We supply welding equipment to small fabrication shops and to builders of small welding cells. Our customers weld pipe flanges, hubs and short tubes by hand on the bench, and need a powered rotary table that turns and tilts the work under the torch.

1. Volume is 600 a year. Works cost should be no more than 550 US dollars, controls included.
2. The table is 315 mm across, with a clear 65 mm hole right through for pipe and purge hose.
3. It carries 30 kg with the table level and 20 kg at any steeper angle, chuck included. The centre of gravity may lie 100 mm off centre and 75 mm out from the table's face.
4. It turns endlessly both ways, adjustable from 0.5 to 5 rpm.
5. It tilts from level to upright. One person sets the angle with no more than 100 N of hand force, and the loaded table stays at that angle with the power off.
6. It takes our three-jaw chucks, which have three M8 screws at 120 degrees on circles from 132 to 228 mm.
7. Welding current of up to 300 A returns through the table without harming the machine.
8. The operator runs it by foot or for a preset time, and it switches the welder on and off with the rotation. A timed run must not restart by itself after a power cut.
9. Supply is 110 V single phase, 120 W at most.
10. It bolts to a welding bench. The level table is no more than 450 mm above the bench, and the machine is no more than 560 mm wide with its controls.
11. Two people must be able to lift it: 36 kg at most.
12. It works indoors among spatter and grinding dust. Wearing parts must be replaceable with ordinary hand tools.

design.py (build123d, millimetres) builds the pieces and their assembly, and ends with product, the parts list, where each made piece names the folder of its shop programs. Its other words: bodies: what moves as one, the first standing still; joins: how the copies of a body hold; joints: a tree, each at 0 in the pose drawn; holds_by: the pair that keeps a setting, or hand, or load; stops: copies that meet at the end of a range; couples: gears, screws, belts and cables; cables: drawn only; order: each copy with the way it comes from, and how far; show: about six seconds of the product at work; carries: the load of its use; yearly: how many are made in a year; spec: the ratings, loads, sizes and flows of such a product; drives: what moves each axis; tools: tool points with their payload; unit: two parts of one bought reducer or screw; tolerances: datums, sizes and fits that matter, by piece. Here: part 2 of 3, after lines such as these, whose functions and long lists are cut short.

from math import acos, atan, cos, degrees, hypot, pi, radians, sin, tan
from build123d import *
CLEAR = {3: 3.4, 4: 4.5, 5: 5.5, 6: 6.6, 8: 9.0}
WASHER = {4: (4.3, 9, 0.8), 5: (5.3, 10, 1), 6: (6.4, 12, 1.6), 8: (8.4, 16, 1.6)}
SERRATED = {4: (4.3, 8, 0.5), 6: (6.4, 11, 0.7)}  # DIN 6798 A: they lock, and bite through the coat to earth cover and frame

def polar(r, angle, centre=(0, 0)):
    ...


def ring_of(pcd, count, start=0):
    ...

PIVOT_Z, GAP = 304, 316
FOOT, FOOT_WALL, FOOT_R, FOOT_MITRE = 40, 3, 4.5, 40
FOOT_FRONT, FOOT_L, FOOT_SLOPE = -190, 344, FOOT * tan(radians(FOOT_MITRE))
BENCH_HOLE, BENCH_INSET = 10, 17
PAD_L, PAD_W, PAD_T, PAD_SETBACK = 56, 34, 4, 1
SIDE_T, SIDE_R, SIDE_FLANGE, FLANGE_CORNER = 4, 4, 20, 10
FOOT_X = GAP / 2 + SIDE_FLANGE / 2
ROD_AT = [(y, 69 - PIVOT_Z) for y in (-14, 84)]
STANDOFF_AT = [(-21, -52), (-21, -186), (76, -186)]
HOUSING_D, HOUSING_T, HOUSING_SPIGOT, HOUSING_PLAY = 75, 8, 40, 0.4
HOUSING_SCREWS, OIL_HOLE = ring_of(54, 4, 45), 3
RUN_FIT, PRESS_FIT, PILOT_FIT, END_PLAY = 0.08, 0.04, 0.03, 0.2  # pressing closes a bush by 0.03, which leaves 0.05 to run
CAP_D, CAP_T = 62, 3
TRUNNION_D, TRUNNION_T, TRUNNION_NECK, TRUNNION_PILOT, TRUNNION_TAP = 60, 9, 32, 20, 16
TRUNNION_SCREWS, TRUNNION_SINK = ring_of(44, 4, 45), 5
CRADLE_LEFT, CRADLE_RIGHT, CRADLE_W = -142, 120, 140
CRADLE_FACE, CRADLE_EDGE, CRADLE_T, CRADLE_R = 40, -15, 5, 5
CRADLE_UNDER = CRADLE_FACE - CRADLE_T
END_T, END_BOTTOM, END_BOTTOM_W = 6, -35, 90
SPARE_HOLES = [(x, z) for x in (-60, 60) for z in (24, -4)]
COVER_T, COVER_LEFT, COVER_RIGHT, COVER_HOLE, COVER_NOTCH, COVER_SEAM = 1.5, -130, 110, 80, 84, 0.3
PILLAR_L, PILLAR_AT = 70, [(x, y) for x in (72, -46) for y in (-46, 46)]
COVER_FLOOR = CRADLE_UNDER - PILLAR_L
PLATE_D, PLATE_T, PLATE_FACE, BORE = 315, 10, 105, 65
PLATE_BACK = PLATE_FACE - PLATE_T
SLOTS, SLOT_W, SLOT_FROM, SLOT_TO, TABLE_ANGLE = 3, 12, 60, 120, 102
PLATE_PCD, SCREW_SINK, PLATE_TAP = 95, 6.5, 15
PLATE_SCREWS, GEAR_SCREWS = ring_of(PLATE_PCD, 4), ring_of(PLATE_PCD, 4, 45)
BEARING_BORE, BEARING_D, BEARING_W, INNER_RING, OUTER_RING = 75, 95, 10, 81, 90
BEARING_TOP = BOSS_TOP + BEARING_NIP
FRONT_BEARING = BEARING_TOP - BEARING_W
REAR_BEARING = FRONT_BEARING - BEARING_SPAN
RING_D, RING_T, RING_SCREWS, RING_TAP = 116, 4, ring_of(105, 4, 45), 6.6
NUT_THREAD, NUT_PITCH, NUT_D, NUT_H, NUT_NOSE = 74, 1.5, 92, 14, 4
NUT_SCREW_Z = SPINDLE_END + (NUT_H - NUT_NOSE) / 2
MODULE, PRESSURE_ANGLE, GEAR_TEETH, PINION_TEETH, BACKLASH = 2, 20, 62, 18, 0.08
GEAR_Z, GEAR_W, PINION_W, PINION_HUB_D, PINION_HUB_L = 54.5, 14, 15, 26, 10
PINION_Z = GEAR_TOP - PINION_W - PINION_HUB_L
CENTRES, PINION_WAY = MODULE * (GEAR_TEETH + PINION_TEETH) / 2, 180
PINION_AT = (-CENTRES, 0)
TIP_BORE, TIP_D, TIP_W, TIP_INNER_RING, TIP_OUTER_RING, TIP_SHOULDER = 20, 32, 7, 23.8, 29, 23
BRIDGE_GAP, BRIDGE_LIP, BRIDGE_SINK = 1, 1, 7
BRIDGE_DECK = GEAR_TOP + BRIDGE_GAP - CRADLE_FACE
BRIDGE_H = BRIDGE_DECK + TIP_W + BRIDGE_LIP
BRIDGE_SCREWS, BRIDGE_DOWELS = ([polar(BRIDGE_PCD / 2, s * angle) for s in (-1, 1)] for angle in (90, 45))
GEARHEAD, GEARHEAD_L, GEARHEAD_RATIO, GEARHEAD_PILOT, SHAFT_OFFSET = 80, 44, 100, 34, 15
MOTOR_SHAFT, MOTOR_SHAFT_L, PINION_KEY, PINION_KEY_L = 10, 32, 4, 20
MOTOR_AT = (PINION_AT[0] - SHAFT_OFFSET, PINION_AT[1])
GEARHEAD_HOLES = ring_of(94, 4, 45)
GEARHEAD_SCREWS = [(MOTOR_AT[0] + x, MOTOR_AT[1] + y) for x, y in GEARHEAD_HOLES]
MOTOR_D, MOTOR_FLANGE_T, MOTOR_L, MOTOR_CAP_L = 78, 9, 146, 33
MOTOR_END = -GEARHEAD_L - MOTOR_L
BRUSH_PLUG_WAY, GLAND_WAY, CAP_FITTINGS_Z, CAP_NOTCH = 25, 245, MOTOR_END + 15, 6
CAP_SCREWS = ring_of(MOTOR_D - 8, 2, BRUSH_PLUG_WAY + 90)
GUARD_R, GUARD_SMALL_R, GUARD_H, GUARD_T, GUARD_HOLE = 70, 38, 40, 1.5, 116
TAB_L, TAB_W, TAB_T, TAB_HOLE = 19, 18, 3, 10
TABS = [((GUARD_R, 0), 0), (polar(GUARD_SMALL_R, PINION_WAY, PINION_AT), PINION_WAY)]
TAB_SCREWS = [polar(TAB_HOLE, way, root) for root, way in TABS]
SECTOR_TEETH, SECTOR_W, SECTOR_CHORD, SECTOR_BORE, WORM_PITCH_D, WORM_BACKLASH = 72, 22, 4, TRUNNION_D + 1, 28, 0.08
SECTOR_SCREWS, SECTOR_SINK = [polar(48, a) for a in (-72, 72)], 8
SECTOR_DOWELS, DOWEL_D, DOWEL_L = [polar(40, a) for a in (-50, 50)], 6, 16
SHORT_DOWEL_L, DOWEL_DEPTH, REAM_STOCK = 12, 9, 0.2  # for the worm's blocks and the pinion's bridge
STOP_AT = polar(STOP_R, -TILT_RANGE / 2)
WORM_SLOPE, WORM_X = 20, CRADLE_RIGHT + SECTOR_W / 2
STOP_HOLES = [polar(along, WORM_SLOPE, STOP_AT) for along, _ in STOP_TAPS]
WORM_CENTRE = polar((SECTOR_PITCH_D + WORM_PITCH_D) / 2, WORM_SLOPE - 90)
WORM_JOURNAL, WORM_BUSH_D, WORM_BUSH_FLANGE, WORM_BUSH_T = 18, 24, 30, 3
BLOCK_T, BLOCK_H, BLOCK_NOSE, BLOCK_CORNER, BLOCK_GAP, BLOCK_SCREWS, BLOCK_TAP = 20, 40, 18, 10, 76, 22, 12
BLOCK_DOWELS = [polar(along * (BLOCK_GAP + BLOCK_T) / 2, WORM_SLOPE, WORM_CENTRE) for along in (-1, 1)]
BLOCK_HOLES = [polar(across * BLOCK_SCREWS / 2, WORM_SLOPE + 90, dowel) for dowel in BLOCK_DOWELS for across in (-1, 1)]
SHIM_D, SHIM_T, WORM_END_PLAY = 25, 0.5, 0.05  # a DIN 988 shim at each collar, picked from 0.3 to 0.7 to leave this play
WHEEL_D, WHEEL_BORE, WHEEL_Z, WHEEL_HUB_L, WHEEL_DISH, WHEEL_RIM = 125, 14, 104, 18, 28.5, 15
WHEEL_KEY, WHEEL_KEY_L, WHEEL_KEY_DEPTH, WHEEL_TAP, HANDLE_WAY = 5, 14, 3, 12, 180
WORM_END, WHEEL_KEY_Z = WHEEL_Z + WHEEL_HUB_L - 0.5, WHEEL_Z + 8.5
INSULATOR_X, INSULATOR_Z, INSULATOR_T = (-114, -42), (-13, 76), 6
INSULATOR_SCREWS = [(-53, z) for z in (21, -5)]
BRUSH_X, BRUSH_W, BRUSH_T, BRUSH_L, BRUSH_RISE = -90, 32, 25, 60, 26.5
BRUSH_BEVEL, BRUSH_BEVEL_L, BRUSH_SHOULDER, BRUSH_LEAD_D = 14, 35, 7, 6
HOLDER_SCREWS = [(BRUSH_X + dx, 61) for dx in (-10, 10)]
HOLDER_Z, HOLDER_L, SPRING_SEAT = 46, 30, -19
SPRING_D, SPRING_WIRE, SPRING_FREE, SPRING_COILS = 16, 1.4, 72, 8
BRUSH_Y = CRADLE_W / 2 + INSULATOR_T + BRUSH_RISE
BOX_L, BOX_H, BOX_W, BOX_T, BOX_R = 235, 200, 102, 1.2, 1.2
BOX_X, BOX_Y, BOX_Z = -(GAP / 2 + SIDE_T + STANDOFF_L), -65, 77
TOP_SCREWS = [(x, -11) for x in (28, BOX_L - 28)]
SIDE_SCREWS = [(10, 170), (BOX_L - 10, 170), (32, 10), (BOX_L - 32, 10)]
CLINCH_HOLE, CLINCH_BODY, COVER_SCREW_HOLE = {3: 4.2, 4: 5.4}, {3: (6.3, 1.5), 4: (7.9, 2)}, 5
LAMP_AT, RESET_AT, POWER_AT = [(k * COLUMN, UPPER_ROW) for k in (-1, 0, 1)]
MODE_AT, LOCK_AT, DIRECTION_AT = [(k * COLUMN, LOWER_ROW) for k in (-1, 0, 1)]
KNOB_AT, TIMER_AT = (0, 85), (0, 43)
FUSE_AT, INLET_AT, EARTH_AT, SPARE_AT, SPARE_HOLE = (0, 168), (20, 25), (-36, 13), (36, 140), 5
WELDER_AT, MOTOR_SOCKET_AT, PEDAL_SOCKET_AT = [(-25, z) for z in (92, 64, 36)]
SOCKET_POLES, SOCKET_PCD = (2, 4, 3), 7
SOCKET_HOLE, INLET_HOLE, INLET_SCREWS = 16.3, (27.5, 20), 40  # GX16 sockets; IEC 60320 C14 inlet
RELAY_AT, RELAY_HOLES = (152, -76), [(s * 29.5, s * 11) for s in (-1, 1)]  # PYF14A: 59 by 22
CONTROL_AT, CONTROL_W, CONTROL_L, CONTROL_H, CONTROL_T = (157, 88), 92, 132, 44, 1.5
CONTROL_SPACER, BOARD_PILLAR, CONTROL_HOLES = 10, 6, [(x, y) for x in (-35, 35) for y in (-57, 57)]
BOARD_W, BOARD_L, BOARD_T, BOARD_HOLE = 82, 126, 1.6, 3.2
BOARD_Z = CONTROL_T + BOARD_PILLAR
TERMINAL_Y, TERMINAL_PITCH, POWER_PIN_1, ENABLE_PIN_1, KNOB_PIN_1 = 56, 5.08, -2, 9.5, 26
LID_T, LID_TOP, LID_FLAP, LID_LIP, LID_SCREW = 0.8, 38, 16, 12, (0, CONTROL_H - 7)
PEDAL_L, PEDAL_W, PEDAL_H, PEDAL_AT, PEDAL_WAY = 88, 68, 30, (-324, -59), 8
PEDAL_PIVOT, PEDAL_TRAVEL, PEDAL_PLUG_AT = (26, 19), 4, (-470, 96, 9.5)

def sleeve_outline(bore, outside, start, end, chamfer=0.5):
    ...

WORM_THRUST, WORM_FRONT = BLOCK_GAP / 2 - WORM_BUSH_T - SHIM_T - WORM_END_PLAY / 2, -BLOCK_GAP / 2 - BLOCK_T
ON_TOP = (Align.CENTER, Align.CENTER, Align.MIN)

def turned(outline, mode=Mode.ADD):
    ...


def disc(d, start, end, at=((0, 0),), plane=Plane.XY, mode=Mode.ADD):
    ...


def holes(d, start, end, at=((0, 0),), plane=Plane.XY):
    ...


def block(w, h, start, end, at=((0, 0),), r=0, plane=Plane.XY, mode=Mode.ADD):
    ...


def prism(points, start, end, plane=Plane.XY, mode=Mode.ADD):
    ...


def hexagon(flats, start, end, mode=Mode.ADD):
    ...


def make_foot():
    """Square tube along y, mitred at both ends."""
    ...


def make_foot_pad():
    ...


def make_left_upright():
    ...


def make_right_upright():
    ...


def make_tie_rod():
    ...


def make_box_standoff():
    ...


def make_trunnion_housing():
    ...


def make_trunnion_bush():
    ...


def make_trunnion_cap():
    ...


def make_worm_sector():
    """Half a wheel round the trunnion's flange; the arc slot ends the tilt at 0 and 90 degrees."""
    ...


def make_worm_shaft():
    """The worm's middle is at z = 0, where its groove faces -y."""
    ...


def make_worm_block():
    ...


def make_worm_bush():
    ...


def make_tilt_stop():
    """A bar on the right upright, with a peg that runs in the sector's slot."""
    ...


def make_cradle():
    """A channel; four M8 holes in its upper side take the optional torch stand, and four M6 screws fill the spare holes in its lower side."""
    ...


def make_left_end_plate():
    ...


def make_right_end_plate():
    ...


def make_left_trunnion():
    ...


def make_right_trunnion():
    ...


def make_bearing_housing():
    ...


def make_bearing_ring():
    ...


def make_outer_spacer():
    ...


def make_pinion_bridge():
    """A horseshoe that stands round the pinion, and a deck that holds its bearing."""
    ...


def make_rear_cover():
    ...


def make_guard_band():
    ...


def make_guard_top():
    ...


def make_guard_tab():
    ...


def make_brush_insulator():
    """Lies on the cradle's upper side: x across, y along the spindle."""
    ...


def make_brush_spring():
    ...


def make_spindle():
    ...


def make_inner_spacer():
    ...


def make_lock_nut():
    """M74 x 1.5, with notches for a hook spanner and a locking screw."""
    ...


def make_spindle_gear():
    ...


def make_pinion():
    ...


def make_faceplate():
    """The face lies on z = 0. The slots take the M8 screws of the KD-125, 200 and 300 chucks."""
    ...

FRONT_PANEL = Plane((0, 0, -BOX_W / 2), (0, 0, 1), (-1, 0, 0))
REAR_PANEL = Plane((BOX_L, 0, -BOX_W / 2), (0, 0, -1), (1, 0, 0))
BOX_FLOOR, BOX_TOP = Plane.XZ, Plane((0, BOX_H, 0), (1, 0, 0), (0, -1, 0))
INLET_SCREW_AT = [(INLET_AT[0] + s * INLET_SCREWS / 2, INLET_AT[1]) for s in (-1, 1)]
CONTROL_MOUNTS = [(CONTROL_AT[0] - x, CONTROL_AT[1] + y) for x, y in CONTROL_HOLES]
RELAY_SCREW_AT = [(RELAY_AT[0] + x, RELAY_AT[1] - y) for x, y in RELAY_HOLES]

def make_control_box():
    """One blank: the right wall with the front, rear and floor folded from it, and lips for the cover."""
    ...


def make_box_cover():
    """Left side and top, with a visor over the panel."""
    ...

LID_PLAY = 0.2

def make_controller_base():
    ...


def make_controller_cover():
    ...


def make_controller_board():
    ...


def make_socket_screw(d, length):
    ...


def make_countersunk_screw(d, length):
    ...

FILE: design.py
def make_pan_screw(d, length):
    head, high = {3: (5.6, 2.4), 4: (8, 3.1)}[d]
    with BuildPart() as screw:
        turned([(0, -length), (d, -length, 0.4), (d, 0), (head, 0), (head, 0.45 * high), (0.85 * head, 0.8 * high), (0.6 * head, high), (0, high)])
        for w, h in ((0.55 * head, 0.8), (0.8, 0.55 * head)):
            block(w, h, 0.45 * high, high, mode=Mode.SUBTRACT)
    return screw.part


def make_set_screw(d, length):
    with BuildPart() as screw:
        turned([(0, -length), (d, -length, 0.12 * d), (d, 0), (0, 0)])
        hexagon(d / 2, -0.4 * length, 0, Mode.SUBTRACT)
    return screw.part


def make_washer(bore, outside, t):
    with BuildPart() as washer:
        disc(outside, 0, t)
        holes(bore, 0, t)
    return washer.part


def make_nut(d, flats, high):
    with BuildPart() as nut:
        hexagon(flats, 0, high)
        turned(sleeve_outline(0, 1.16 * flats, 0, high, 0.07 * flats if high > 0.2 * flats else 0.5), Mode.INTERSECT)
        holes(d, 0, high)
    return nut.part


def make_nylon_insert_nut():
    with BuildPart() as nut:
        add(make_nut(5, 8, 4.7))
        turned([(5, 4.7), (7.5, 4.7), (7.5, 6.2, 0.55), (5, 6.2)])
    return nut.part


def make_clinch_nut(d):
    shank, (body, high) = CLINCH_HOLE[d], CLINCH_BODY[d]
    with BuildPart() as nut:
        turned([(d, -0.9), (shank, -0.9), (shank, 0), (body, 0), (body, high), (d, high)])
    return nut.part


def make_pillar(d, flats, length, stud, tap):
    """A hexagon spacer standing on z = 0, with a stud below, or tapped right through."""
    with BuildPart() as pillar:
        hexagon(flats, 0, length)
        holes(d, length - tap, length)
        if stud:
            disc(d, -stud, 0)
    return pillar.part


def make_dowel(length):
    with BuildPart() as dowel:
        turned(sleeve_outline(0, DOWEL_D, 0, length, 0.6))
    return dowel.part


def make_key(size, length):
    """DIN 6885 A, along z, with its underside on x = 0."""
    with BuildPart() as key:
        with BuildSketch(Plane.YZ):
            SlotOverall(length, size, rotation=90)
        extrude(amount=size)
    return key.part


def make_bearing_inner_ring(bore, land, width, chamfer):
    with BuildPart() as ring:
        turned(sleeve_outline(bore, land, 0, width, chamfer))
    return ring.part


def make_bearing_outer_ring(inner_land, land, outside, width, chamfer):
    """With the balls and the two seals, which lie below the faces."""
    seal = 0.4
    with BuildPart() as ring:
        turned([(inner_land + 0.1, seal), (land, seal), (land, 0), (outside, 0, chamfer), (outside, width, chamfer), (land, width), (land, width - seal), (inner_land + 0.1, width - seal)])
    return ring.part


HANDLE_AT = polar((WHEEL_D - WHEEL_RIM) / 2, HANDLE_WAY)
HANDLE_Z = WHEEL_DISH + WHEEL_RIM / 2 + 1


def make_handwheel():
    rim = (WHEEL_D - WHEEL_RIM) / 2
    with BuildPart() as wheel:
        turned(sleeve_outline(0, 28, 0, WHEEL_HUB_L, 1))
        with BuildSketch(Plane.XZ):
            with Locations((rim, WHEEL_DISH)):
                RectangleRounded(WHEEL_RIM, WHEEL_RIM, 5)
        revolve(axis=Axis.Z)
        for k in range(3):
            way = HANDLE_WAY + 120 * k
            for r, z, wide, thick in ((9, WHEEL_HUB_L / 2, 9, 5), (rim, WHEEL_DISH, 6, 3.5)):
                with BuildSketch(Plane((*polar(r, way), z), polar(1, way + 90), polar(1, way))):
                    Ellipse(wide, thick)
            loft()
        disc(16, WHEEL_DISH - 3, HANDLE_Z, [HANDLE_AT])
        holes(8, HANDLE_Z - 12, HANDLE_Z, [HANDLE_AT])
        turned([(0, 0), (WHEEL_BORE + 1.2, 0), (WHEEL_BORE, 0.6), (WHEEL_BORE, WHEEL_HUB_L), (0, WHEEL_HUB_L)], Mode.SUBTRACT)
        keyway = WHEEL_BORE / 2 + 2.3
        block(keyway, WHEEL_KEY, 0, WHEEL_HUB_L, [(keyway / 2, 0)], mode=Mode.SUBTRACT)
    return wheel.part


def make_handle():
    with BuildPart() as handle:
        turned([(0, -10), (8, -10, 0.6), (8, 0), (13, 0), (13, 8), (18, 62, 3), (0, 62)])
        hexagon(4, 57, 62, Mode.SUBTRACT)
    return handle.part


# The gearmotor, drawn from the middle of the gearhead's face
def make_gearhead():
    output = [(SHAFT_OFFSET, 0)]
    with BuildPart() as case:
        block(GEARHEAD, GEARHEAD, -GEARHEAD_L, 0, r=6)
        disc(GEARHEAD_PILOT - PILOT_FIT, 0, 3, output)
        holes(66, -GEARHEAD_L, -12)
        holes(MOTOR_SHAFT + 0.1, -12, 3, output)
        holes(CLEAR[5], -GEARHEAD_L, 0, GEARHEAD_HOLES)
    return case.part


def make_gearhead_shaft():
    """With the last wheel of the gearhead, whose teeth are left plain."""
    with BuildPart() as shaft:
        turned([(0, -32), (20, -32), (20, -12.2), (MOTOR_SHAFT, -12.2), (MOTOR_SHAFT, MOTOR_SHAFT_L, 0.5), (0, MOTOR_SHAFT_L)])
        with BuildSketch(Plane.YZ.offset(MOTOR_SHAFT / 2 - 2.5)):
            with Locations((0, MOTOR_SHAFT_L - 2 - PINION_KEY_L / 2)):
                SlotOverall(PINION_KEY_L, PINION_KEY, rotation=90)
        extrude(amount=PINION_KEY, mode=Mode.SUBTRACT)
    return shaft.part


MOTOR_NECK, CAP_TOP = -GEARHEAD_L - MOTOR_FLANGE_T, MOTOR_END + MOTOR_CAP_L


def radial(way):
    """A plane whose z points away from the motor's axis and whose y runs along it."""
    return Plane((0, 0, 0), polar(1, way + 90), polar(1, way))


def make_motor_stator():
    """Flange, steel barrel and two field magnets."""
    with BuildPart() as stator:
        block(GEARHEAD, GEARHEAD, MOTOR_NECK, -GEARHEAD_L, r=6)
        disc(MOTOR_D, CAP_TOP, MOTOR_NECK)
        holes(MOTOR_D - 8, CAP_TOP, MOTOR_NECK)
        disc(MOTOR_D - 8, CAP_TOP + 18, MOTOR_NECK - 18)
        holes(53, CAP_TOP, MOTOR_NECK)
        block(48, 24, CAP_TOP, MOTOR_NECK, [(-8, 0), (8, 0)], mode=Mode.SUBTRACT)
        holes(12.1, MOTOR_NECK, -GEARHEAD_L)
        holes(CLEAR[5], MOTOR_NECK, -GEARHEAD_L, GEARHEAD_HOLES)
    return stator.part


def make_motor_armature():
    """Shaft, commutator, windings, laminations and the pinion that enters the gearhead."""
    with BuildPart() as armature:
        turned([(0, MOTOR_END + 3), (8, MOTOR_END + 3), (8, MOTOR_END + 8.2), (24, MOTOR_END + 8.2), (24, CAP_TOP - 6), (46, CAP_TOP + 2), (46, CAP_TOP + 20), (52, CAP_TOP + 20),
                (52, MOTOR_NECK - 20), (46, MOTOR_NECK - 20), (46, MOTOR_NECK - 5, 4), (16, MOTOR_NECK - 5), (16, MOTOR_NECK - 0.2), (12, MOTOR_NECK - 0.2),
                (12, -GEARHEAD_L), (8, -GEARHEAD_L), (8, -26), (0, -26)])
    return armature.part


def make_motor_cap():
    fitting = [(0, CAP_FITTINGS_Z)]
    with BuildPart() as cap:
        turned([(0, MOTOR_END), (MOTOR_D + 1, MOTOR_END, 2), (MOTOR_D + 1, CAP_TOP), (56, CAP_TOP), (56, MOTOR_END + 8), (8.1, MOTOR_END + 8), (8.1, MOTOR_END + 2.8), (0, MOTOR_END + 2.8)])
        holes(16, MOTOR_END, MOTOR_END + CAP_NOTCH, CAP_SCREWS)
        for a in (0, 180):
            holes(18, MOTOR_D / 2 - 6, MOTOR_D, fitting, radial(BRUSH_PLUG_WAY + a))
        holes(18, MOTOR_D / 2 - 1, MOTOR_D, fitting, radial(GLAND_WAY))
        holes(12, 0, MOTOR_D, fitting, radial(GLAND_WAY))
    return cap.part


def make_motor_screw():
    """The head of a screw that ties the cap to the flange."""
    with BuildPart() as screw:
        turned([(0, 0), (7.5, 0), (7.5, 3, 1), (0, 3)])
        for w, h in ((4.4, 0.8), (0.8, 4.4)):
            block(w, h, 1.5, 3, mode=Mode.SUBTRACT)
    return screw.part


def make_brush_plug():
    with BuildPart() as plug:
        turned(sleeve_outline(0, 18, 0, 6.5))
        block(14, 1.5, 5, 6.5, mode=Mode.SUBTRACT)
    return plug.part


def make_gland():
    with BuildPart() as gland:
        turned([(0, -8), (12, -8), (12, 18), (0, 18)])
        hexagon(14, 0, 3.5)
        hexagon(14, 7, 14)
        turned([(0, 14), (14, 14), (14, 18, 1), (0, 18)])
        holes(6.5, -8, 18)
    return gland.part


# The earth brush, drawn about its own axis at the head's heights
def make_brush_holder():
    floor, front = -BRUSH_RISE, HOLDER_Z + HOLDER_L
    with BuildPart() as holder:
        block(BRUSH_W + 8, BRUSH_RISE + BRUSH_T / 2 + 4, HOLDER_Z, front, [(0, (floor + BRUSH_T / 2 + 4) / 2)], r=2)
        block(20, 7, SPRING_SEAT - 3, HOLDER_Z, [(0, floor + 3.5)])
        block(20, 9 - floor, SPRING_SEAT - 3, SPRING_SEAT, [(0, (floor + 9) / 2)], r=1)
        disc(SPRING_D - 2 * SPRING_WIRE - 1, SPRING_SEAT, SPRING_SEAT + 3)
        block(BRUSH_W + 0.3, BRUSH_T + 0.3, HOLDER_Z, front, mode=Mode.SUBTRACT)
        holes(5, BRUSH_RISE - 8, BRUSH_RISE, [(x - BRUSH_X, z) for x, z in HOLDER_SCREWS], Plane.XZ)
    return holder.part


def make_earth_brush():
    """Two leads leave each of its sloping shoulders."""
    back, x, y = PLATE_BACK - BRUSH_L, BRUSH_W / 2, -BRUSH_T / 2
    with BuildPart() as brush:
        block(BRUSH_W, BRUSH_T, back, PLATE_BACK)
        chamfer(brush.edges().filter_by(Axis.Y).group_by(Axis.Z)[0], BRUSH_SHOULDER)
        prism([(x, y), (x, y + BRUSH_BEVEL), (x - BRUSH_BEVEL, y)], PLATE_BACK - BRUSH_BEVEL_L, PLATE_BACK, mode=Mode.SUBTRACT)
        disc(SPRING_D - 2 * SPRING_WIRE - 1, back - 3, back)
    return brush.part


def make_ring_lug(wire, bore, outside, length, t):
    """The eye lies on z = 0, and the barrel points along +y."""
    with BuildPart() as lug:
        disc(outside, 0, t)
        block(0.8 * wire, length / 2, 0, t, [(0, length / 4)])
        disc(wire, -length, -length / 2, [(0, wire / 2)], Plane.XZ)
        holes(bore, 0, t)
    return lug.part


# Panel parts: the outer face of the panel is z = 0, and the solder tags end at -TAG_END
TAG_END = 29
TOGGLE_PITCH, UPPER, COMMON, LOWER = 10, 1, 0, -1
LEVER_UP, LEVER_DOWN = LOWER, UPPER  # a toggle closes the tags that lie opposite its lever; up is On and Auto
# The potentiometer's tags 1 to 3 stand on top, so tag 1, its anticlockwise and slow end, is on the right
BUTTON_TAGS, POT_TAGS, POT_TAG_END = [(-2.5, 0), (2.5, 0)], [(x, 8) for x in (5, 0, -5)], 19


def toggle_tag_at(poles, pole, throw):
    return (TOGGLE_PITCH * (pole - (poles + 1) / 2), TOGGLE_PITCH * throw)


def make_toggle_body(poles):
    with BuildPart() as body:
        block(TOGGLE_PITCH * poles - 2, 30, -22, -BOX_T, r=1)
        block(4, 0.8, -TAG_END, -22, [toggle_tag_at(poles, k + 1, throw) for k in range(poles) for throw in (UPPER, COMMON, LOWER)])
    return body.part


def make_toggle_lever():
    with BuildPart() as lever:
        disc(12, -BOX_T, 9)
        holes(8, 8, 9)
        with Locations(Location((0, 0, 4), (9, 0, 0))):
            Cone(1.8, 2.4, 20, align=ON_TOP)
            with Locations((0, 0, 20)):
                Sphere(2.6)
    return lever.part


def make_panel_bezel(bezel, high):
    """The body of a push button or lamp."""
    with BuildPart() as body:
        turned([(0, -22), (10, -22), (10, -12), (12, -12), (12, 0), (bezel, 0), (bezel, high, 0.8), (0, high)])
        block(0.6, 3, -TAG_END, -22, BUTTON_TAGS)
    return body.part


def make_button_cap(d, high):
    with BuildPart() as cap:
        disc(d, 0, high)
        fillet(cap.edges().sort_by(Axis.Z)[-1], 1.5)
    return cap.part


def make_potentiometer():
    with BuildPart() as pot:
        turned([(0, -14), (24, -14, 1), (24, -BOX_T), (9, -BOX_T), (9, 5), (6.1, 5), (6.1, -6), (0, -6)])
        block(2.5, 0.6, -POT_TAG_END, -14, POT_TAGS)
    return pot.part


def make_potentiometer_shaft():
    with BuildPart() as shaft:
        turned(sleeve_outline(0, 6, -6, 15))
    return shaft.part


KNOB_TOP, KNOB_SCREW_Z = 18, 11


def make_knob():
    with BuildPart() as knob:
        turned([(6, 15), (6, 6), (16, 6), (16, 1), (26, 1), (26, 4), (22, 6), (20.5, KNOB_TOP, 0.6), (16, KNOB_TOP), (16, KNOB_TOP - 0.6), (0, KNOB_TOP - 0.6), (0, 15)])
        holes(5, 6, KNOB_TOP, ring_of(24.5, 8, 22.5))
        holes(3, 0, 13, [(0, KNOB_SCREW_Z)], Plane.XZ)
        block(1, 3, 3.5, 6, [(0, 12.5)], mode=Mode.SUBTRACT)
    return knob.part


def make_knob_cap():
    with BuildPart() as cap:
        disc(16, KNOB_TOP - 0.6, KNOB_TOP)
    return cap.part


TIMER_BEZEL, TIMER_DEPTH, TIMER_SOCKET_L = 9, 68, 20
TIMER_PINS = {pin: (x, y) for y, pins in ((16, (3, 4, 5, 6)), (-16, (2, 1, 8, 7))) for pin, x in zip(pins, (16.5, 5.5, -5.5, -16.5))}


def octal_base(mode):
    """IEC 60067 octal: a spigot and eight pins."""
    disc(7.8, -TIMER_DEPTH - 13, -TIMER_DEPTH, mode=mode)
    disc(2.4, -TIMER_DEPTH - 11, -TIMER_DEPTH, ring_of(17.5, 8, 22.5), mode=mode)


def make_timer():
    """48 x 48, with five thumbwheels under the display."""
    wheels = [(6 * k, -9) for k in range(-2, 3)]
    with BuildPart() as timer:
        block(48, 48, 0, TIMER_BEZEL, r=1.5)
        block(44.8, 44.8, -TIMER_DEPTH, 0, r=1)
        octal_base(Mode.ADD)
        block(42, 19, TIMER_BEZEL - 1, TIMER_BEZEL, [(0, 11.5)], mode=Mode.SUBTRACT)
        block(34, 18, TIMER_BEZEL, TIMER_BEZEL + 1, [(0, -9)])
        block(3, 4, TIMER_BEZEL, TIMER_BEZEL + 1, wheels, mode=Mode.SUBTRACT)
        block(3, 2.5, TIMER_BEZEL + 1, TIMER_BEZEL + 3, [(x, y + dy) for x, y in wheels for dy in (-6, 6)])
    return timer.part


def make_timer_display():
    with BuildPart() as display:
        block(42, 19, TIMER_BEZEL - 1, TIMER_BEZEL, [(0, 11.5)])
    return display.part


def make_timer_cover():
    with BuildPart() as cover:
        block(50, 50, 4, TIMER_BEZEL + 5, r=2.5)
        block(48, 48, 4, TIMER_BEZEL + 4, r=1.5, mode=Mode.SUBTRACT)
    return cover.part


def make_timer_clip():
    with BuildPart() as clip:
        block(50, 56, -BOX_T - 12, -BOX_T, r=2)
        block(44.8, 44.8, -BOX_T - 12, -BOX_T, r=1, mode=Mode.SUBTRACT)
    return clip.part


def make_timer_socket():
    back = -TIMER_DEPTH - TIMER_SOCKET_L
    with BuildPart() as socket:
        block(45, 45, back + 3, -TIMER_DEPTH, r=2)
        disc(7, back, back + 3, list(TIMER_PINS.values()))
        octal_base(Mode.SUBTRACT)
    return socket.part


RELAY_SOCKET_W, RELAY_SOCKET_H, RELAY_STEP = 30, 28, 17
RELAY_BLADES = [(-9, y) for y in (-6.6, 6.6)] + [(x, y) for x in (-2, 3, 8) for y in (-6.6, -2.2, 2.2, 6.6)]
# 1 to 4 are closed at rest, 5 to 8 open, 9 to 12 their commons, 13 and 14 the coil
RELAY_ROWS = ((-30, (None, 13, 14, 4)), (-21, (9, 10, 11, 12)), (21, (5, 6, 7, 8)), (30, (1, 2, 3, None)))
RELAY_PINS = {pin: (x, 7 * (k - 1.5)) for x, pins in RELAY_ROWS for k, pin in enumerate(pins) if pin}


def make_relay_socket():
    with BuildPart() as socket:
        block(72, RELAY_SOCKET_W, 0, RELAY_STEP, r=1)
        block(51, RELAY_SOCKET_W, RELAY_STEP, RELAY_SOCKET_H - 2)
        block(30, RELAY_SOCKET_W, RELAY_SOCKET_H - 2, RELAY_SOCKET_H)
        for x, y in RELAY_PINS.values():
            foot = RELAY_STEP if abs(x) > 25 else RELAY_SOCKET_H - 2
            disc(6, foot, foot + 2, [(x, y)])
        holes(CLEAR[3], 0, RELAY_STEP, RELAY_HOLES)
        for at in RELAY_HOLES:
            prism([polar(3.3, 60 * k, at) for k in range(6)], 5, RELAY_STEP, mode=Mode.SUBTRACT)
        disc(2.2, RELAY_SOCKET_H - 6.4, RELAY_SOCKET_H, RELAY_BLADES, mode=Mode.SUBTRACT)
    return socket.part


def make_relay():
    with BuildPart() as relay:
        block(28, 21.5, 0, 36, r=1.5)
        disc(2.2, -6.4, 0, RELAY_BLADES)
    return relay.part


FUSE_TAGS, FUSE_END = [(-3, 0), (3, 0)], 34


def make_fuse_holder():
    with BuildPart() as holder:
        turned([(0, 6 - FUSE_END), (10, 6 - FUSE_END), (10, -12), (12, -12), (12, 0), (16, 0), (16, 3), (13, 3), (13, 13, 1), (0, 13)])
        block(0.6, 3, -FUSE_END, 6 - FUSE_END, FUSE_TAGS)
    return holder.part


INLET_TAGS, INLET_END, INLET_FLANGE = [(-7, -2), (0, 3), (7, -2)], 23, 3


def make_mains_inlet():
    with BuildPart() as inlet:
        prism([(-25, -3), (-15, -11.5), (15, -11.5), (25, -3), (25, 3), (15, 11.5), (-15, 11.5), (-25, 3)], 0, INLET_FLANGE)
        block(27, 19.5, -16, 0, r=2)
        prism([(-12, -8), (12, -8), (12, 3), (7, 8), (-7, 8), (-12, 3)], -13, INLET_FLANGE, mode=Mode.SUBTRACT)
        block(2, 4, -INLET_END, -1, INLET_TAGS)
        holes(CLEAR[3], 0, INLET_FLANGE, [(s * INLET_SCREWS / 2, 0) for s in (-1, 1)])
    return inlet.part


SOCKET_END, SOCKET_OUT, PLUG_L = 13, 8, 36


def make_round_socket(poles, shrouded=True):
    contacts = ring_of(SOCKET_PCD, poles)
    with BuildPart() as socket:
        turned([(0, -8), (16, -8), (16, 0), (19, 0), (19, 2), (16, 2), (16, SOCKET_OUT), (0, SOCKET_OUT)])
        if shrouded:
            holes(2, 0, SOCKET_OUT, contacts)
        else:
            holes(13, -1, SOCKET_OUT)
        disc(2, -SOCKET_END, -8 if shrouded else 5, contacts)
    return socket.part


def make_round_plug(poles):
    """Its ring nut begins on z = 0, and the cable leaves at PLUG_L."""
    with BuildPart() as plug:
        turned([(16, 0), (19, 0, 0.6), (19, 9, 0.6), (15, 9), (15, 24), (11, 28), (11, PLUG_L), (0, PLUG_L), (0, 5), (16, 5)])
        block(16, 5, PLUG_L - 6, PLUG_L - 1, r=1)
        disc(2, -2, 5, ring_of(SOCKET_PCD, poles))
    return plug.part


def make_pedal_base():
    with BuildPart() as base:
        block(PEDAL_W - 4, PEDAL_L - 4, 4, PEDAL_H - 6.5, r=3)
        disc(13, 0, 4, [(x * (PEDAL_W / 2 - 10), y * (PEDAL_L / 2 - 10)) for x in (-1, 1) for y in (-1, 1)])
        disc(4, -PEDAL_W / 2, PEDAL_W / 2, [PEDAL_PIVOT], Plane.YZ)
        for s in (-1, 1):
            disc(7, s * (PEDAL_W / 2 + 0.1), s * (PEDAL_W / 2 + 2), [PEDAL_PIVOT], Plane.YZ)
            disc(4, s * PEDAL_W / 2, s * (PEDAL_W / 2 + 0.1), [PEDAL_PIVOT], Plane.YZ)
        disc(9, -PEDAL_L / 2 - 4, 2 - PEDAL_L / 2, [(0, 9)], Plane.XZ)
    return base.part


def make_pedal_treadle():
    with BuildPart() as treadle:
        block(PEDAL_W, PEDAL_L, 14, PEDAL_H - 1, r=2)
        block(PEDAL_W - 2.4, PEDAL_L - 2, 14, PEDAL_H - 2.2, r=1, mode=Mode.SUBTRACT)
        holes(4.1, -PEDAL_W, PEDAL_W, [PEDAL_PIVOT], Plane.YZ)
    return treadle.part


def make_pedal_tread():
    with BuildPart() as tread:
        block(PEDAL_W - 8, 56, PEDAL_H - 1, PEDAL_H, [(0, -12)], r=2)
        block(PEDAL_W - 10, 1.5, PEDAL_H, PEDAL_H + 0.8, [(0, -37.5 + 3 * k) for k in range(18)])
    return tread.part


# ---------------------------------------------------------------- where things stand
FLIP = Rot(180, 0, 0)
HEAD = Location((0, 0, PIVOT_Z), (90, 0, 0))
TABLE = HEAD * Rot(0, 0, TABLE_ANGLE)
SIDE = Plane((0, 0, PIVOT_Z), (0, 1, 0), (1, 0, 0)).location
WORM = Location((WORM_X, WORM_CENTRE[0], PIVOT_Z + WORM_CENTRE[1]), (WORM_SLOPE - 90, 0, 0))
MOTOR = HEAD * Pos(*MOTOR_AT, CRADLE_UNDER)
# The pinion is turned so that it meshes, with its set screw pointing away from the spindle
MESH = 180 / PINION_TEETH + (PINION_WAY - TABLE_ANGLE) * GEAR_TEETH / PINION_TEETH
PINION = HEAD * Pos(*PINION_AT) * Rot(0, 0, PINION_WAY + MESH % (360 / PINION_TEETH))
BRIDGE = HEAD * Location((*PINION_AT, CRADLE_FACE), (0, 0, PINION_WAY))
CRADLE_SIDE = HEAD * Plane((0, CRADLE_W / 2, 0), (1, 0, 0), (0, -1, 0)).location
BRUSH = HEAD * Pos(BRUSH_X, BRUSH_Y)
LUG = BRUSH * Location((0, -14, -92), (90, 0, 0))
BOX = Plane((BOX_X, BOX_Y, BOX_Z), (0, 1, 0), (1, 0, 0)).location
CONTROL = BOX * Location((*CONTROL_AT, -BOX_T - CONTROL_SPACER), (0, 180, 0))
RELAY = BOX * Location((RELAY_AT[0], BOX_T, RELAY_AT[1]), (-90, 0, 0))
PEDAL = Location(PEDAL_AT, (0, 0, PEDAL_WAY))
PEDAL_PLUG = Location(PEDAL_PLUG_AT, (0, 90, 0))
KNOB_SETTING = 75


def side(x, at=(0, 0), way=1):
    """A place at x across the frame, measured from the tilt axis, with z toward the right (1) or the left (-1)."""
    return SIDE * Pos(*at, x) * (Rot(0, 0, 0) if way > 0 else FLIP)


def front(at, z=0):
    return BOX * FRONT_PANEL.location * Pos(*at, z)


def rear(at, z=0):
    return BOX * REAR_PANEL.location * Pos(*at, z)


def on_motor_cap(way, r):
    return MOTOR * radial(way).location * Pos(0, CAP_FITTINGS_Z, r)


def point(place, *local):
    return [round(v, 3) for v in (place * Pos(*local)).position]


def direction(place, *local):
    return [round(v, 5) for v in (place * Pos(*local)).position - place.position]


INNER, OUTER = GAP / 2, GAP / 2 + SIDE_T
GLAND = on_motor_cap(GLAND_WAY, MOTOR_D / 2 - 1)
KNOB = front(KNOB_AT) * Rot(0, 0, KNOB_SETTING)
TOGGLES = [front(POWER_AT), front(MODE_AT) * Rot(0, 0, 180), front(DIRECTION_AT) * Rot(0, 0, 180)]
SOCKETS = [rear(at) for at in (WELDER_AT, MOTOR_SOCKET_AT, PEDAL_SOCKET_AT)]
# The earth screw runs through a nut that is clinched into the bare wall, with a serrated washer under its head.
# The mains earth lies on the clinched nut under a nut of its own, and the motor's and pedal's under a second
LUG_T, EARTH_NUT_H = 0.8, 3.2
EARTH_WALL = rear(EARTH_AT, -BOX_T) * Rot(0, 180, 75)
EARTH_LUGS = [EARTH_WALL * Pos(0, 0, CLINCH_BODY[4][1] + k * (LUG_T + SERRATED[4][2] + EARTH_NUT_H)) for k in (0, 1)]
EARTH_SEATS = [place * Pos(0, 0, LUG_T) for place in EARTH_LUGS]
# The faces that washers lie on, with z toward the screw's head
M8_SEATS = ([side(s * OUTER, at, s) for s in (-1, 1) for at in ROD_AT] + [side(OUTER, at) for at in BLOCK_HOLES]
            + [side(s * (OUTER + HOUSING_T + END_PLAY + CAP_T), way=s) for s in (-1, 1)] + [side(OUTER, at) for at in STOP_HOLES])
FRAME_SEATS, WALL_SEATS = [side(-INNER, at) for at in STANDOFF_AT], [side(BOX_X - BOX_T, at, -1) for at in STANDOFF_AT]
PILLAR_SEATS = [HEAD * Pos(*at, COVER_FLOOR - COVER_T) * FLIP for at in PILLAR_AT]
INSULATOR_SEATS = [CRADLE_SIDE * Pos(*at, -INSULATOR_T) * FLIP for at in INSULATOR_SCREWS]
GEARHEAD_SEATS, TAB_SEATS = [HEAD * Pos(*at, CRADLE_FACE) for at in GEARHEAD_SCREWS], [HEAD * Pos(*at, CRADLE_FACE + TAB_T) for at in TAB_SCREWS]

SPARE_SEATS = [CRADLE_SIDE * Pos(*at, CRADLE_W) for at in SPARE_HOLES]
M4_WASHER, M5_WASHER, M6_WASHER, M8_WASHER, M4_SERRATED, M6_SERRATED = (Pos(0, 0, sizes[2]) for sizes in (*WASHER.values(), *SERRATED.values()))
LID_SEATS = [CONTROL * Location((s * CONTROL_W / 2, *LID_SCREW), (0, s * 90, 0)) for s in (-1, 1)]
# The cover's screws, on the outer face of the box
COVER_SEATS = [BOX * BOX_TOP.location * Pos(*at) * FLIP for at in TOP_SCREWS] + [BOX * Pos(*at, -BOX_W) * FLIP for at in SIDE_SCREWS]

if __name__ == "__main__":
    foot, pad, rod, standoff = make_foot(), make_foot_pad(), make_tie_rod(), make_box_standoff()
    housing, bush, cap = make_trunnion_housing(), make_trunnion_bush(), make_trunnion_cap()
    worm_block, worm_bush, shim, tab = make_worm_block(), make_worm_bush(), make_washer(WORM_JOURNAL, SHIM_D, SHIM_T), make_guard_tab()
    dowel, short_dowel, ring_screw = make_dowel(DOWEL_L), make_dowel(SHORT_DOWEL_L), make_countersunk_screw(4, 10)
    inner_ring, outer_ring = make_bearing_inner_ring(BEARING_BORE, INNER_RING, BEARING_W, 0.6), make_bearing_outer_ring(INNER_RING, OUTER_RING, BEARING_D, BEARING_W, 0.6)
    brush_plug, motor_screw = make_brush_plug(), make_motor_screw()
    toggle, lever, button = make_toggle_body(2), make_toggle_lever(), make_panel_bezel(16.5, 4)
    earth_lug, earth_nut, motor_nut = make_ring_lug(3.5, 4.3, 8, 14, LUG_T), make_nut(4, 7, EARTH_NUT_H), make_nylon_insert_nut()
    screw = {size: make_socket_screw(*size) for size in ((3, 6), (4, 8), (5, 8), (5, 10), (5, 12), (5, 35), (5, 70), (6, 12), (6, 16), (6, 20), (6, 30), (8, 16))}
    pan = {size: make_pan_screw(*size) for size in ((3, 5), (3, 10), (4, 8), (4, 16))}
    washer, serrated = ({d: make_washer(*sizes) for d, sizes in table.items()} for table in (WASHER, SERRATED))
    panel_nut, socket_nut, nut_3, clinch = make_nut(12, 14.5, 2.5), make_nut(16, 19, 3), make_nut(3, 5.5, 2.4), {d: make_clinch_nut(d) for d in CLINCH_HOLE}
    cover_pillar = make_pillar(5, 8, PILLAR_L, CRADLE_T, 10)
    spacer, board_pillar = make_pillar(3, 5.5, CONTROL_SPACER, 0, CONTROL_SPACER), make_pillar(3, 5.5, BOARD_PILLAR, 6, 4.5)
    bearings = [TABLE * Pos(0, 0, z) for z in (REAR_BEARING, FRONT_BEARING)]
    worm_ends = [WORM * Rot(0, 180, 0), WORM]
    assembly = Compound(children=[
        *[Location((s * FOOT_X, FOOT_FRONT + FOOT_L / 2, PAD_T + FOOT / 2)) * foot for s in (-1, 1)],  # Foot
        *[Location((s * FOOT_X, y, 0), (0, 0, a)) * pad for s in (-1, 1) for y, a in ((FOOT_FRONT + BENCH_INSET, 0), (FOOT_FRONT + FOOT_L - BENCH_INSET, 180))],  # Foot pad
        side(-INNER) * make_left_upright(),  # Left upright-1
        side(INNER) * make_right_upright(),  # Right upright-1
        *[side(-INNER, at) * rod for at in ROD_AT],  # Tie rod
        *[side(s * OUTER, way=s) * housing for s in (-1, 1)],  # Trunnion housing
        *[side(s * INNER, way=s) * bush for s in (-1, 1)],  # Trunnion bush
        *[side(s * INNER, at, -s) * screw[5, 10] for s in (-1, 1) for at in HOUSING_SCREWS],  # Screw M5x10
        side(INNER, STOP_AT, -1) * Rot(0, 0, -WORM_SLOPE) * make_tilt_stop(),  # Tilt stop-1
        *[WORM * Pos(0, 0, z) * worm_block for z in (WORM_FRONT, BLOCK_GAP / 2)],  # Worm block
        *[end * Pos(0, 0, BLOCK_GAP / 2) * worm_bush for end in worm_ends],  # Worm bush
        *[side(OUTER, at, -1) * short_dowel for at in BLOCK_DOWELS],  # Short dowel
        *[end * Pos(0, 0, WORM_THRUST) * shim for end in worm_ends],  # Worm shim
        WORM * make_worm_shaft(),  # Worm shaft-1
        WORM * Pos(WHEEL_BORE / 2 - WHEEL_KEY_DEPTH, 0, WHEEL_KEY_Z) * make_key(WHEEL_KEY, WHEEL_KEY_L),  # Handwheel key-1
        WORM * Pos(0, 0, WHEEL_Z) * make_handwheel(),  # Handwheel-1
        WORM * Pos(*HANDLE_AT, WHEEL_Z + HANDLE_Z) * make_handle(),  # Handle-1
        WORM * Pos(0, 0, WHEEL_Z + WHEEL_HUB_L) * make_washer(5.5, 20, 1.5),  # Handwheel washer-1
        WORM * Pos(0, 0, WHEEL_Z + WHEEL_HUB_L + 1.5) * screw[5, 12],  # Screw M5x12-1
        HEAD * make_cradle(),  # Cradle-1
        side(CRADLE_LEFT) * make_left_end_plate(),  # Left end plate-1
        side(CRADLE_RIGHT - END_T) * make_right_end_plate(),  # Right end plate-1
        HEAD * make_bearing_housing(),  # Bearing housing-1
        side(CRADLE_LEFT, way=-1) * make_left_trunnion(),  # Left trunnion-1
        side(CRADLE_RIGHT) * make_right_trunnion(),  # Right trunnion-1
        *[side(x + s * (TRUNNION_T - TRUNNION_SINK), at, s) * screw[5, 10] for x, s in ((CRADLE_LEFT, -1), (CRADLE_RIGHT, 1)) for at in TRUNNION_SCREWS],  # Screw M5x10
        *[side(s * (OUTER + HOUSING_T + END_PLAY), way=s) * cap for s in (-1, 1)],  # Trunnion cap
        side(CRADLE_RIGHT) * make_worm_sector(),  # Worm sector-1
        *[side(CRADLE_RIGHT - END_T, at) * dowel for at in SECTOR_DOWELS],  # Dowel
        *[side(CRADLE_RIGHT + SECTOR_W - SECTOR_SINK, at) * screw[6, 20] for at in SECTOR_SCREWS],  # Screw M6x20
        *[place * outer_ring for place in bearings],  # Bearing outer ring
        *[place * inner_ring for place in bearings],  # Bearing inner ring
        HEAD * Pos(0, 0, REAR_BEARING + BEARING_W) * make_outer_spacer(),  # Outer spacer-1
        TABLE * Pos(0, 0, REAR_BEARING + BEARING_W) * make_inner_spacer(),  # Inner spacer-1
        HEAD * Pos(0, 0, BEARING_TOP) * make_bearing_ring(),  # Bearing ring-1
        *[HEAD * Pos(*at, BEARING_TOP + RING_T) * ring_screw for at in RING_SCREWS],  # Countersunk screw M4x10
        TABLE * make_spindle(),  # Spindle-1
        TABLE * Pos(0, 0, GEAR_Z) * make_spindle_gear(),  # Spindle gear-1
        *[TABLE * Pos(*at, PLATE_BACK - SCREW_SINK) * screw[6, 30] for at in GEAR_SCREWS],  # Screw M6x30
        HEAD * make_lock_nut(),  # Lock nut-1
        HEAD * Location((NUT_THREAD / 2 + 8, 0, NUT_SCREW_Z), (0, 90, 0)) * make_set_screw(5, 8),  # Set screw M5x8-1
        TABLE * Pos(0, 0, PLATE_FACE) * make_faceplate(),  # Faceplate-1
        *[TABLE * Pos(*at, PLATE_FACE - SCREW_SINK) * screw[6, 16] for at in PLATE_SCREWS],  # Screw M6x16
        MOTOR * make_gearhead(),  # Gearhead-1
        PINION * Pos(0, 0, CRADLE_UNDER) * make_gearhead_shaft(),  # Gearhead shaft-1
        MOTOR * make_motor_stator(),  # Motor stator-1
        MOTOR * make_motor_armature(),  # Motor armature-1
        MOTOR * make_motor_cap(),  # Motor cap-1
        *[on_motor_cap(BRUSH_PLUG_WAY + a, MOTOR_D / 2 - 6) * brush_plug for a in (0, 180)],  # Brush plug
        *[MOTOR * Pos(*at, MOTOR_END + CAP_NOTCH) * FLIP * motor_screw for at in CAP_SCREWS],  # Motor screw
        GLAND * make_gland(),  # Motor gland-1
        *[seat * M5_WASHER * screw[5, 70] for seat in GEARHEAD_SEATS],  # Screw M5x70
        *[MOTOR * Pos(*at, MOTOR_NECK) * FLIP * motor_nut for at in GEARHEAD_HOLES],  # Lock nut M5
        PINION * Pos(MOTOR_SHAFT / 2 - 2.5, 0, CRADLE_UNDER + MOTOR_SHAFT_L - 2 - PINION_KEY_L / 2) * make_key(PINION_KEY, PINION_KEY_L),  # Pinion key-1
        PINION * Pos(0, 0, PINION_Z + PINION_HUB_L) * make_pinion(),  # Pinion-1
        PINION * Location((MOTOR_SHAFT / 2 + 1.5 + 6, 0, PINION_Z + PINION_HUB_L / 2), (0, 90, 0)) * make_set_screw(4, 6),  # Set screw M4x6-1
        BRIDGE * Pos(0, 0, BRIDGE_DECK) * make_bearing_inner_ring(TIP_BORE, TIP_INNER_RING, TIP_W, 0.3),  # Pinion bearing inner ring-1
        BRIDGE * Pos(0, 0, BRIDGE_DECK) * make_bearing_outer_ring(TIP_INNER_RING, TIP_OUTER_RING, TIP_D, TIP_W, 0.3),  # Pinion bearing outer ring-1
        *[BRIDGE * Pos(*at, -CRADLE_T) * short_dowel for at in BRIDGE_DOWELS],  # Short dowel
        BRIDGE * make_pinion_bridge(),  # Pinion bridge-1
        *[BRIDGE * Pos(*at, BRIDGE_H - BRIDGE_SINK) * screw[5, 35] for at in BRIDGE_SCREWS],  # Screw M5x35
        HEAD * Location((0, 0, CRADLE_FACE), (0, 0, PINION_WAY)) * make_guard_band(),  # Guard band-1
        HEAD * Location((0, 0, CRADLE_FACE + GUARD_H - GUARD_T), (0, 0, PINION_WAY)) * make_guard_top(),  # Guard top-1
        *[HEAD * Location((*root, CRADLE_FACE), (0, 0, way)) * tab for root, way in TABS],  # Guard tab
        *[HEAD * Pos(*at, CRADLE_UNDER) * FLIP * cover_pillar for at in PILLAR_AT],  # Cover pillar
        HEAD * Pos(0, 0, COVER_FLOOR - COVER_T) * make_rear_cover(),  # Rear cover-1
        CRADLE_SIDE * Pos(0, 0, -INSULATOR_T) * make_brush_insulator(),  # Brush insulator-1
        BRUSH * make_brush_holder(),  # Brush holder-1
        *[CRADLE_SIDE * Pos(*at) * screw[5, 12] for at in HOLDER_SCREWS],  # Screw M5x12
        BRUSH * Pos(0, 0, SPRING_SEAT) * make_brush_spring(),  # Brush spring-1
        BRUSH * make_earth_brush(),  # Earth brush-1
        LUG * make_ring_lug(14, 10.5, 20, 36, 3),  # Welding lug-1
        *[seat * washer[8] for seat in M8_SEATS],  # Washer M8
        *[seat * M8_WASHER * screw[8, 16] for seat in M8_SEATS],  # Screw M8x16
        *[seat * serrated[6] for seat in FRAME_SEATS + WALL_SEATS],  # Serrated washer M6
        *[seat * M6_SERRATED * screw[6, 16] for seat in FRAME_SEATS],  # Screw M6x16
        *[seat * M6_SERRATED * screw[6, 12] for seat in WALL_SEATS],  # Screw M6x12
        *[seat * washer[6] for seat in SPARE_SEATS],  # Washer M6
        *[seat * M6_WASHER * screw[6, 12] for seat in SPARE_SEATS],  # Screw M6x12
        *[seat * washer[5] for seat in PILLAR_SEATS + INSULATOR_SEATS + GEARHEAD_SEATS],  # Washer M5
        *[seat * M5_WASHER * screw[5, 8] for seat in PILLAR_SEATS],  # Screw M5x8
        *[seat * M5_WASHER * screw[5, 12] for seat in INSULATOR_SEATS],  # Screw M5x12
        *[seat * washer[4] for seat in TAB_SEATS],  # Washer M4
        *[seat * M4_WASHER * screw[4, 8] for seat in TAB_SEATS],  # Screw M4x8
        *[side(BOX_X, at) * standoff for at in STANDOFF_AT],  # Box standoff
        BOX * make_control_box(),  # Control box-1
        BOX * make_box_cover(),  # Box cover-1
        *[seat * Pos(0, 0, -BOX_T) * FLIP * clinch[4] for seat in COVER_SEATS],  # Clinch nut M4
        *[seat * Pos(0, 0, BOX_T) * serrated[4] for seat in COVER_SEATS],  # Serrated washer M4
        *[seat * Pos(0, 0, BOX_T) * M4_SERRATED * pan[4, 8] for seat in COVER_SEATS],  # Pan screw M4x8
        CONTROL * make_controller_base(),  # Controller base-1
        *[CONTROL * Pos(*at, -CONTROL_SPACER) * spacer for at in CONTROL_HOLES],  # Controller spacer
        *[CONTROL * Pos(*at, CONTROL_T) * board_pillar for at in CONTROL_HOLES],  # Board pillar
        CONTROL * Pos(0, 0, BOARD_Z) * make_controller_board(),  # Controller board-1
        *[CONTROL * Pos(*at, BOARD_Z + BOARD_T) * pan[3, 5] for at in CONTROL_HOLES],  # Pan screw M3x5
        *[BOX * Pos(*at) * pan[3, 5] for at in CONTROL_MOUNTS],  # Pan screw M3x5
        CONTROL * make_controller_cover(),  # Controller cover-1
        *[seat * Pos(0, 0, -CONTROL_T) * FLIP * clinch[3] for seat in LID_SEATS],  # Clinch nut M3
        *[seat * Pos(0, 0, LID_PLAY + LID_T) * screw[3, 6] for seat in LID_SEATS],  # Screw M3x6
        RELAY * make_relay_socket(),  # Relay socket-1
        RELAY * Pos(0, 0, RELAY_SOCKET_H) * make_relay(),  # Relay-1
        *[BOX * BOX_FLOOR.location * Pos(*at) * pan[3, 10] for at in RELAY_SCREW_AT],  # Pan screw M3x10
        *[RELAY * Pos(*at, 5) * nut_3 for at in RELAY_HOLES],  # Nut M3
        rear(INLET_AT) * make_mains_inlet(),  # Mains inlet-1
        *[rear(at, INLET_FLANGE) * pan[3, 10] for at in INLET_SCREW_AT],  # Pan screw M3x10
        *[rear(at, -BOX_T) * FLIP * nut_3 for at in INLET_SCREW_AT],  # Nut M3
        EARTH_WALL * clinch[4],  # Clinch nut M4-7
        rear(EARTH_AT) * M4_SERRATED * pan[4, 16],  # Pan screw M4x16-1
        *[place * earth_lug for place in EARTH_LUGS],  # Earth lug
        *[seat * serrated[4] for seat in [rear(EARTH_AT)] + EARTH_SEATS],  # Serrated washer M4
        *[seat * M4_SERRATED * earth_nut for seat in EARTH_SEATS],  # Nut M4
        rear(FUSE_AT) * make_fuse_holder(),  # Fuse holder-1
        SOCKETS[0] * make_round_socket(SOCKET_POLES[0], shrouded=False),  # Welder socket-1
        SOCKETS[1] * make_round_socket(SOCKET_POLES[1]),  # Motor socket-1
        SOCKETS[2] * make_round_socket(SOCKET_POLES[2]),  # Pedal socket-1
        *[place * Pos(0, 0, -BOX_T) * FLIP * socket_nut for place in SOCKETS],  # Socket nut
        SOCKETS[1] * Pos(0, 0, SOCKET_OUT - 5) * make_round_plug(SOCKET_POLES[1]),  # Motor plug-1
        *[place * toggle for place in TOGGLES[:2]],  # Toggle switch
        *[place * lever for place in TOGGLES[:2]],  # Toggle lever
        TOGGLES[2] * make_toggle_body(3),  # Direction switch-1
        TOGGLES[2] * lever,  # Direction lever-1
        *[place * Rot(0, 0, 10) * panel_nut for place in TOGGLES],  # Panel nut
        front(RESET_AT) * button,  # Reset button-1
        front(RESET_AT, 4) * make_button_cap(11.5, 5),  # Green cap-1
        front(LOCK_AT) * button,  # Lock button-1
        front(LOCK_AT, 4) * make_button_cap(11.5, 5),  # Red cap-1
        front(LAMP_AT) * make_panel_bezel(14.5, 2.5),  # Pilot lamp-1
        front(LAMP_AT, 2.5) * make_button_cap(11, 4),  # Lamp lens-1
        *[place * Pos(0, 0, -BOX_T) * FLIP * panel_nut for place in (front(RESET_AT), front(LOCK_AT), front(LAMP_AT), rear(FUSE_AT))],  # Panel nut
        front(KNOB_AT) * make_potentiometer(),  # Potentiometer-1
        KNOB * make_potentiometer_shaft(),  # Potentiometer shaft-1
        front(KNOB_AT) * make_nut(9, 12, 2.5),  # Potentiometer nut-1
        KNOB * make_knob(),  # Speed knob-1
        KNOB * make_knob_cap(),  # Knob cap-1
        KNOB * Location((0, -3 - 5, KNOB_SCREW_Z), (90, 0, 0)) * make_set_screw(3, 5),  # Set screw M3x5-1
        front(TIMER_AT) * make_timer(),  # Timer-1
        front(TIMER_AT) * make_timer_display(),  # Timer display-1
        front(TIMER_AT) * make_timer_cover(),  # Timer cover-1
        front(TIMER_AT) * make_timer_clip(),  # Timer clip-1
        front(TIMER_AT) * make_timer_socket(),  # Timer socket-1
        PEDAL * make_pedal_base(),  # Pedal base-1
        PEDAL * make_pedal_treadle(),  # Pedal treadle-1
        PEDAL * make_pedal_tread(),  # Pedal tread-1
        PEDAL_PLUG * make_round_plug(SOCKET_POLES[2]),  # Pedal plug-1
    ])


# ---------------------------------------------------------------- wiring
WIRE_D, WIRE_BEND = 1.8, 7
HARNESS = Vector(BOX_X - 72, BOX_Y + 84, BOX_Z + 172)  # where the wires are tied together


def lead(place, local, *moves):
    """A wire's end on a terminal, and the corners by which it leaves: each move is a step in the frame's directions."""
    path = [Vector(point(place, *local))]
    for move in moves:
        path.append(path[-1] + Vector(move))
    return path


def wire(colour, start, end, lane=None):
    """From one terminal to another, with rounded corners; a lane is its place in the harness."""
    path = start + ([HARNESS + Vector(lane[0] * 2, 0, lane[1] * 2)] if lane else []) + end[::-1]
    ways = [(b - a).normalized() for a, b in zip(path, path[1:])]
    through = [(path[0], ways[0])]
    for corner, before, after in zip(path[1:], ways, ways[1:]):
        reach = max(WIRE_BEND * tan(radians(before.get_angle(after)) / 2), 2)
        through += [(corner - before * reach, before), (corner + after * reach, after)]
    through.append((path[-1], ways[-1]))
    return {"d": WIRE_D, "finish": f"{colour} plastic", "through": [["frame", list(p), list(w)] for p, w in through]}


def front_tag(at, tag, out=16, *moves):
    return lead(front(at), (*tag, -TAG_END), (0, out, 0), *moves)


def pot_tag(k):
    return lead(front(KNOB_AT), (*POT_TAGS[k], -POT_TAG_END), (0, 78, 0))


def timer_pin(pin):
    """The upper row rises at once, the lower one behind it."""
    x, y = TIMER_PINS[pin]
    return lead(front(TIMER_AT), (x, y, -TIMER_DEPTH - TIMER_SOCKET_L), (0, 10 if y > 0 else 14, 0), (0, 0, 50 - y))


def relay_pin(pin):
    x, y = RELAY_PINS[pin]
    return lead(RELAY, (x, y, RELAY_STEP + 2 if abs(x) > 25 else RELAY_SOCKET_H), (0, 0, 60))


def terminal(first, pin):
    return lead(CONTROL, (first - (pin - 1) * TERMINAL_PITCH, TERMINAL_Y, BOARD_Z + BOARD_T + 4), (0, 0, 28 + pin))


def socket_tag(socket, pin, *moves):
    return lead(SOCKETS[socket], (*ring_of(SOCKET_PCD, SOCKET_POLES[socket])[pin], -SOCKET_END), *moves)


def socket_pin(socket, pin, rise):
    return socket_tag(socket, pin, (0, -9, 0), (-48, 0, rise))


def inlet_tag(k, *moves):
    return lead(rear(INLET_AT), (*INLET_TAGS[k], -INLET_END), (0, -10, 0), *moves)


def earth_lug_end(k, *moves):
    return lead(EARTH_LUGS[k], (0, 14, 1.75), direction(EARTH_LUGS[k], 0, 8, 0), *moves)


def fuse_tag(k, *moves):
    return lead(rear(FUSE_AT), (*FUSE_TAGS[k], -FUSE_END), (0, -12, 0), *moves)


def toggle_tag(at, pole, throw, out=16):
    return front_tag(at, toggle_tag_at(3 if at == DIRECTION_AT else 2, pole, throw), out)


def live(out):
    return toggle_tag(POWER_AT, 2, LEVER_UP, out)


def neutral(out):
    return toggle_tag(POWER_AT, 1, LEVER_UP, out)


def button_tag(at, k, out=16):
    return front_tag(at, BUTTON_TAGS[k], out)


wires = [
    wire("red", inlet_tag(0, (0, 0, 70)), fuse_tag(1, (-18, 0, 0))),  # live to the fuse
    wire("red", fuse_tag(0), toggle_tag(POWER_AT, 2, COMMON), (2, 5)),  # fuse to the power toggle
    wire("blue", inlet_tag(2, (0, 0, 70)), toggle_tag(POWER_AT, 1, COMMON), (-3, 0)),  # neutral to the power toggle
    wire("green", inlet_tag(1, (0, 0, -17), (24, 0, 0)), earth_lug_end(0)),  # protective earth
    wire("red", live(40), terminal(POWER_PIN_1, 1)), wire("blue", neutral(40), terminal(POWER_PIN_1, 2)),  # controller
    wire("red", live(24), button_tag(LAMP_AT, 0, 24)), wire("blue", neutral(16), button_tag(LAMP_AT, 1)),  # pilot lamp
    wire("blue", neutral(30), timer_pin(2)), wire("blue", neutral(34), relay_pin(13), (-2, -2)),  # timer and relay coil to neutral
    # Stop: the red button, or the direction toggle at its centre, cuts the relay's feed in either mode
    wire("red", live(20), button_tag(LOCK_AT, 0, 20)),
    wire("black", button_tag(LOCK_AT, 1), toggle_tag(DIRECTION_AT, 3, COMMON)),
    wire("black", toggle_tag(DIRECTION_AT, 3, UPPER, 9), toggle_tag(DIRECTION_AT, 3, LOWER, 9)),
    wire("black", toggle_tag(DIRECTION_AT, 3, LOWER, 22), toggle_tag(MODE_AT, 1, COMMON, 22)),
    # Automatic: the green button starts the timer, the relay's first contact bridges the button, and the timer's closed contact 8-5 ends the run
    wire("black", toggle_tag(MODE_AT, 1, LEVER_UP, 20), button_tag(RESET_AT, 0, 20)),
    wire("black", toggle_tag(MODE_AT, 1, LEVER_UP, 30), relay_pin(9), (-4, -4)),
    wire("black", button_tag(RESET_AT, 1, 30), timer_pin(7)),
    wire("black", relay_pin(5), timer_pin(8), (-5, -8)),
    wire("black", timer_pin(7)[:2], timer_pin(8)[:2]),
    wire("black", timer_pin(5), toggle_tag(MODE_AT, 2, LEVER_UP, 34)),
    # Foot: the relay is in while the pedal is held
    wire("black", toggle_tag(MODE_AT, 1, LEVER_DOWN, 30), socket_pin(2, 0, 60)),
    wire("black", socket_pin(2, 1, 55), toggle_tag(MODE_AT, 2, LEVER_DOWN, 30)),
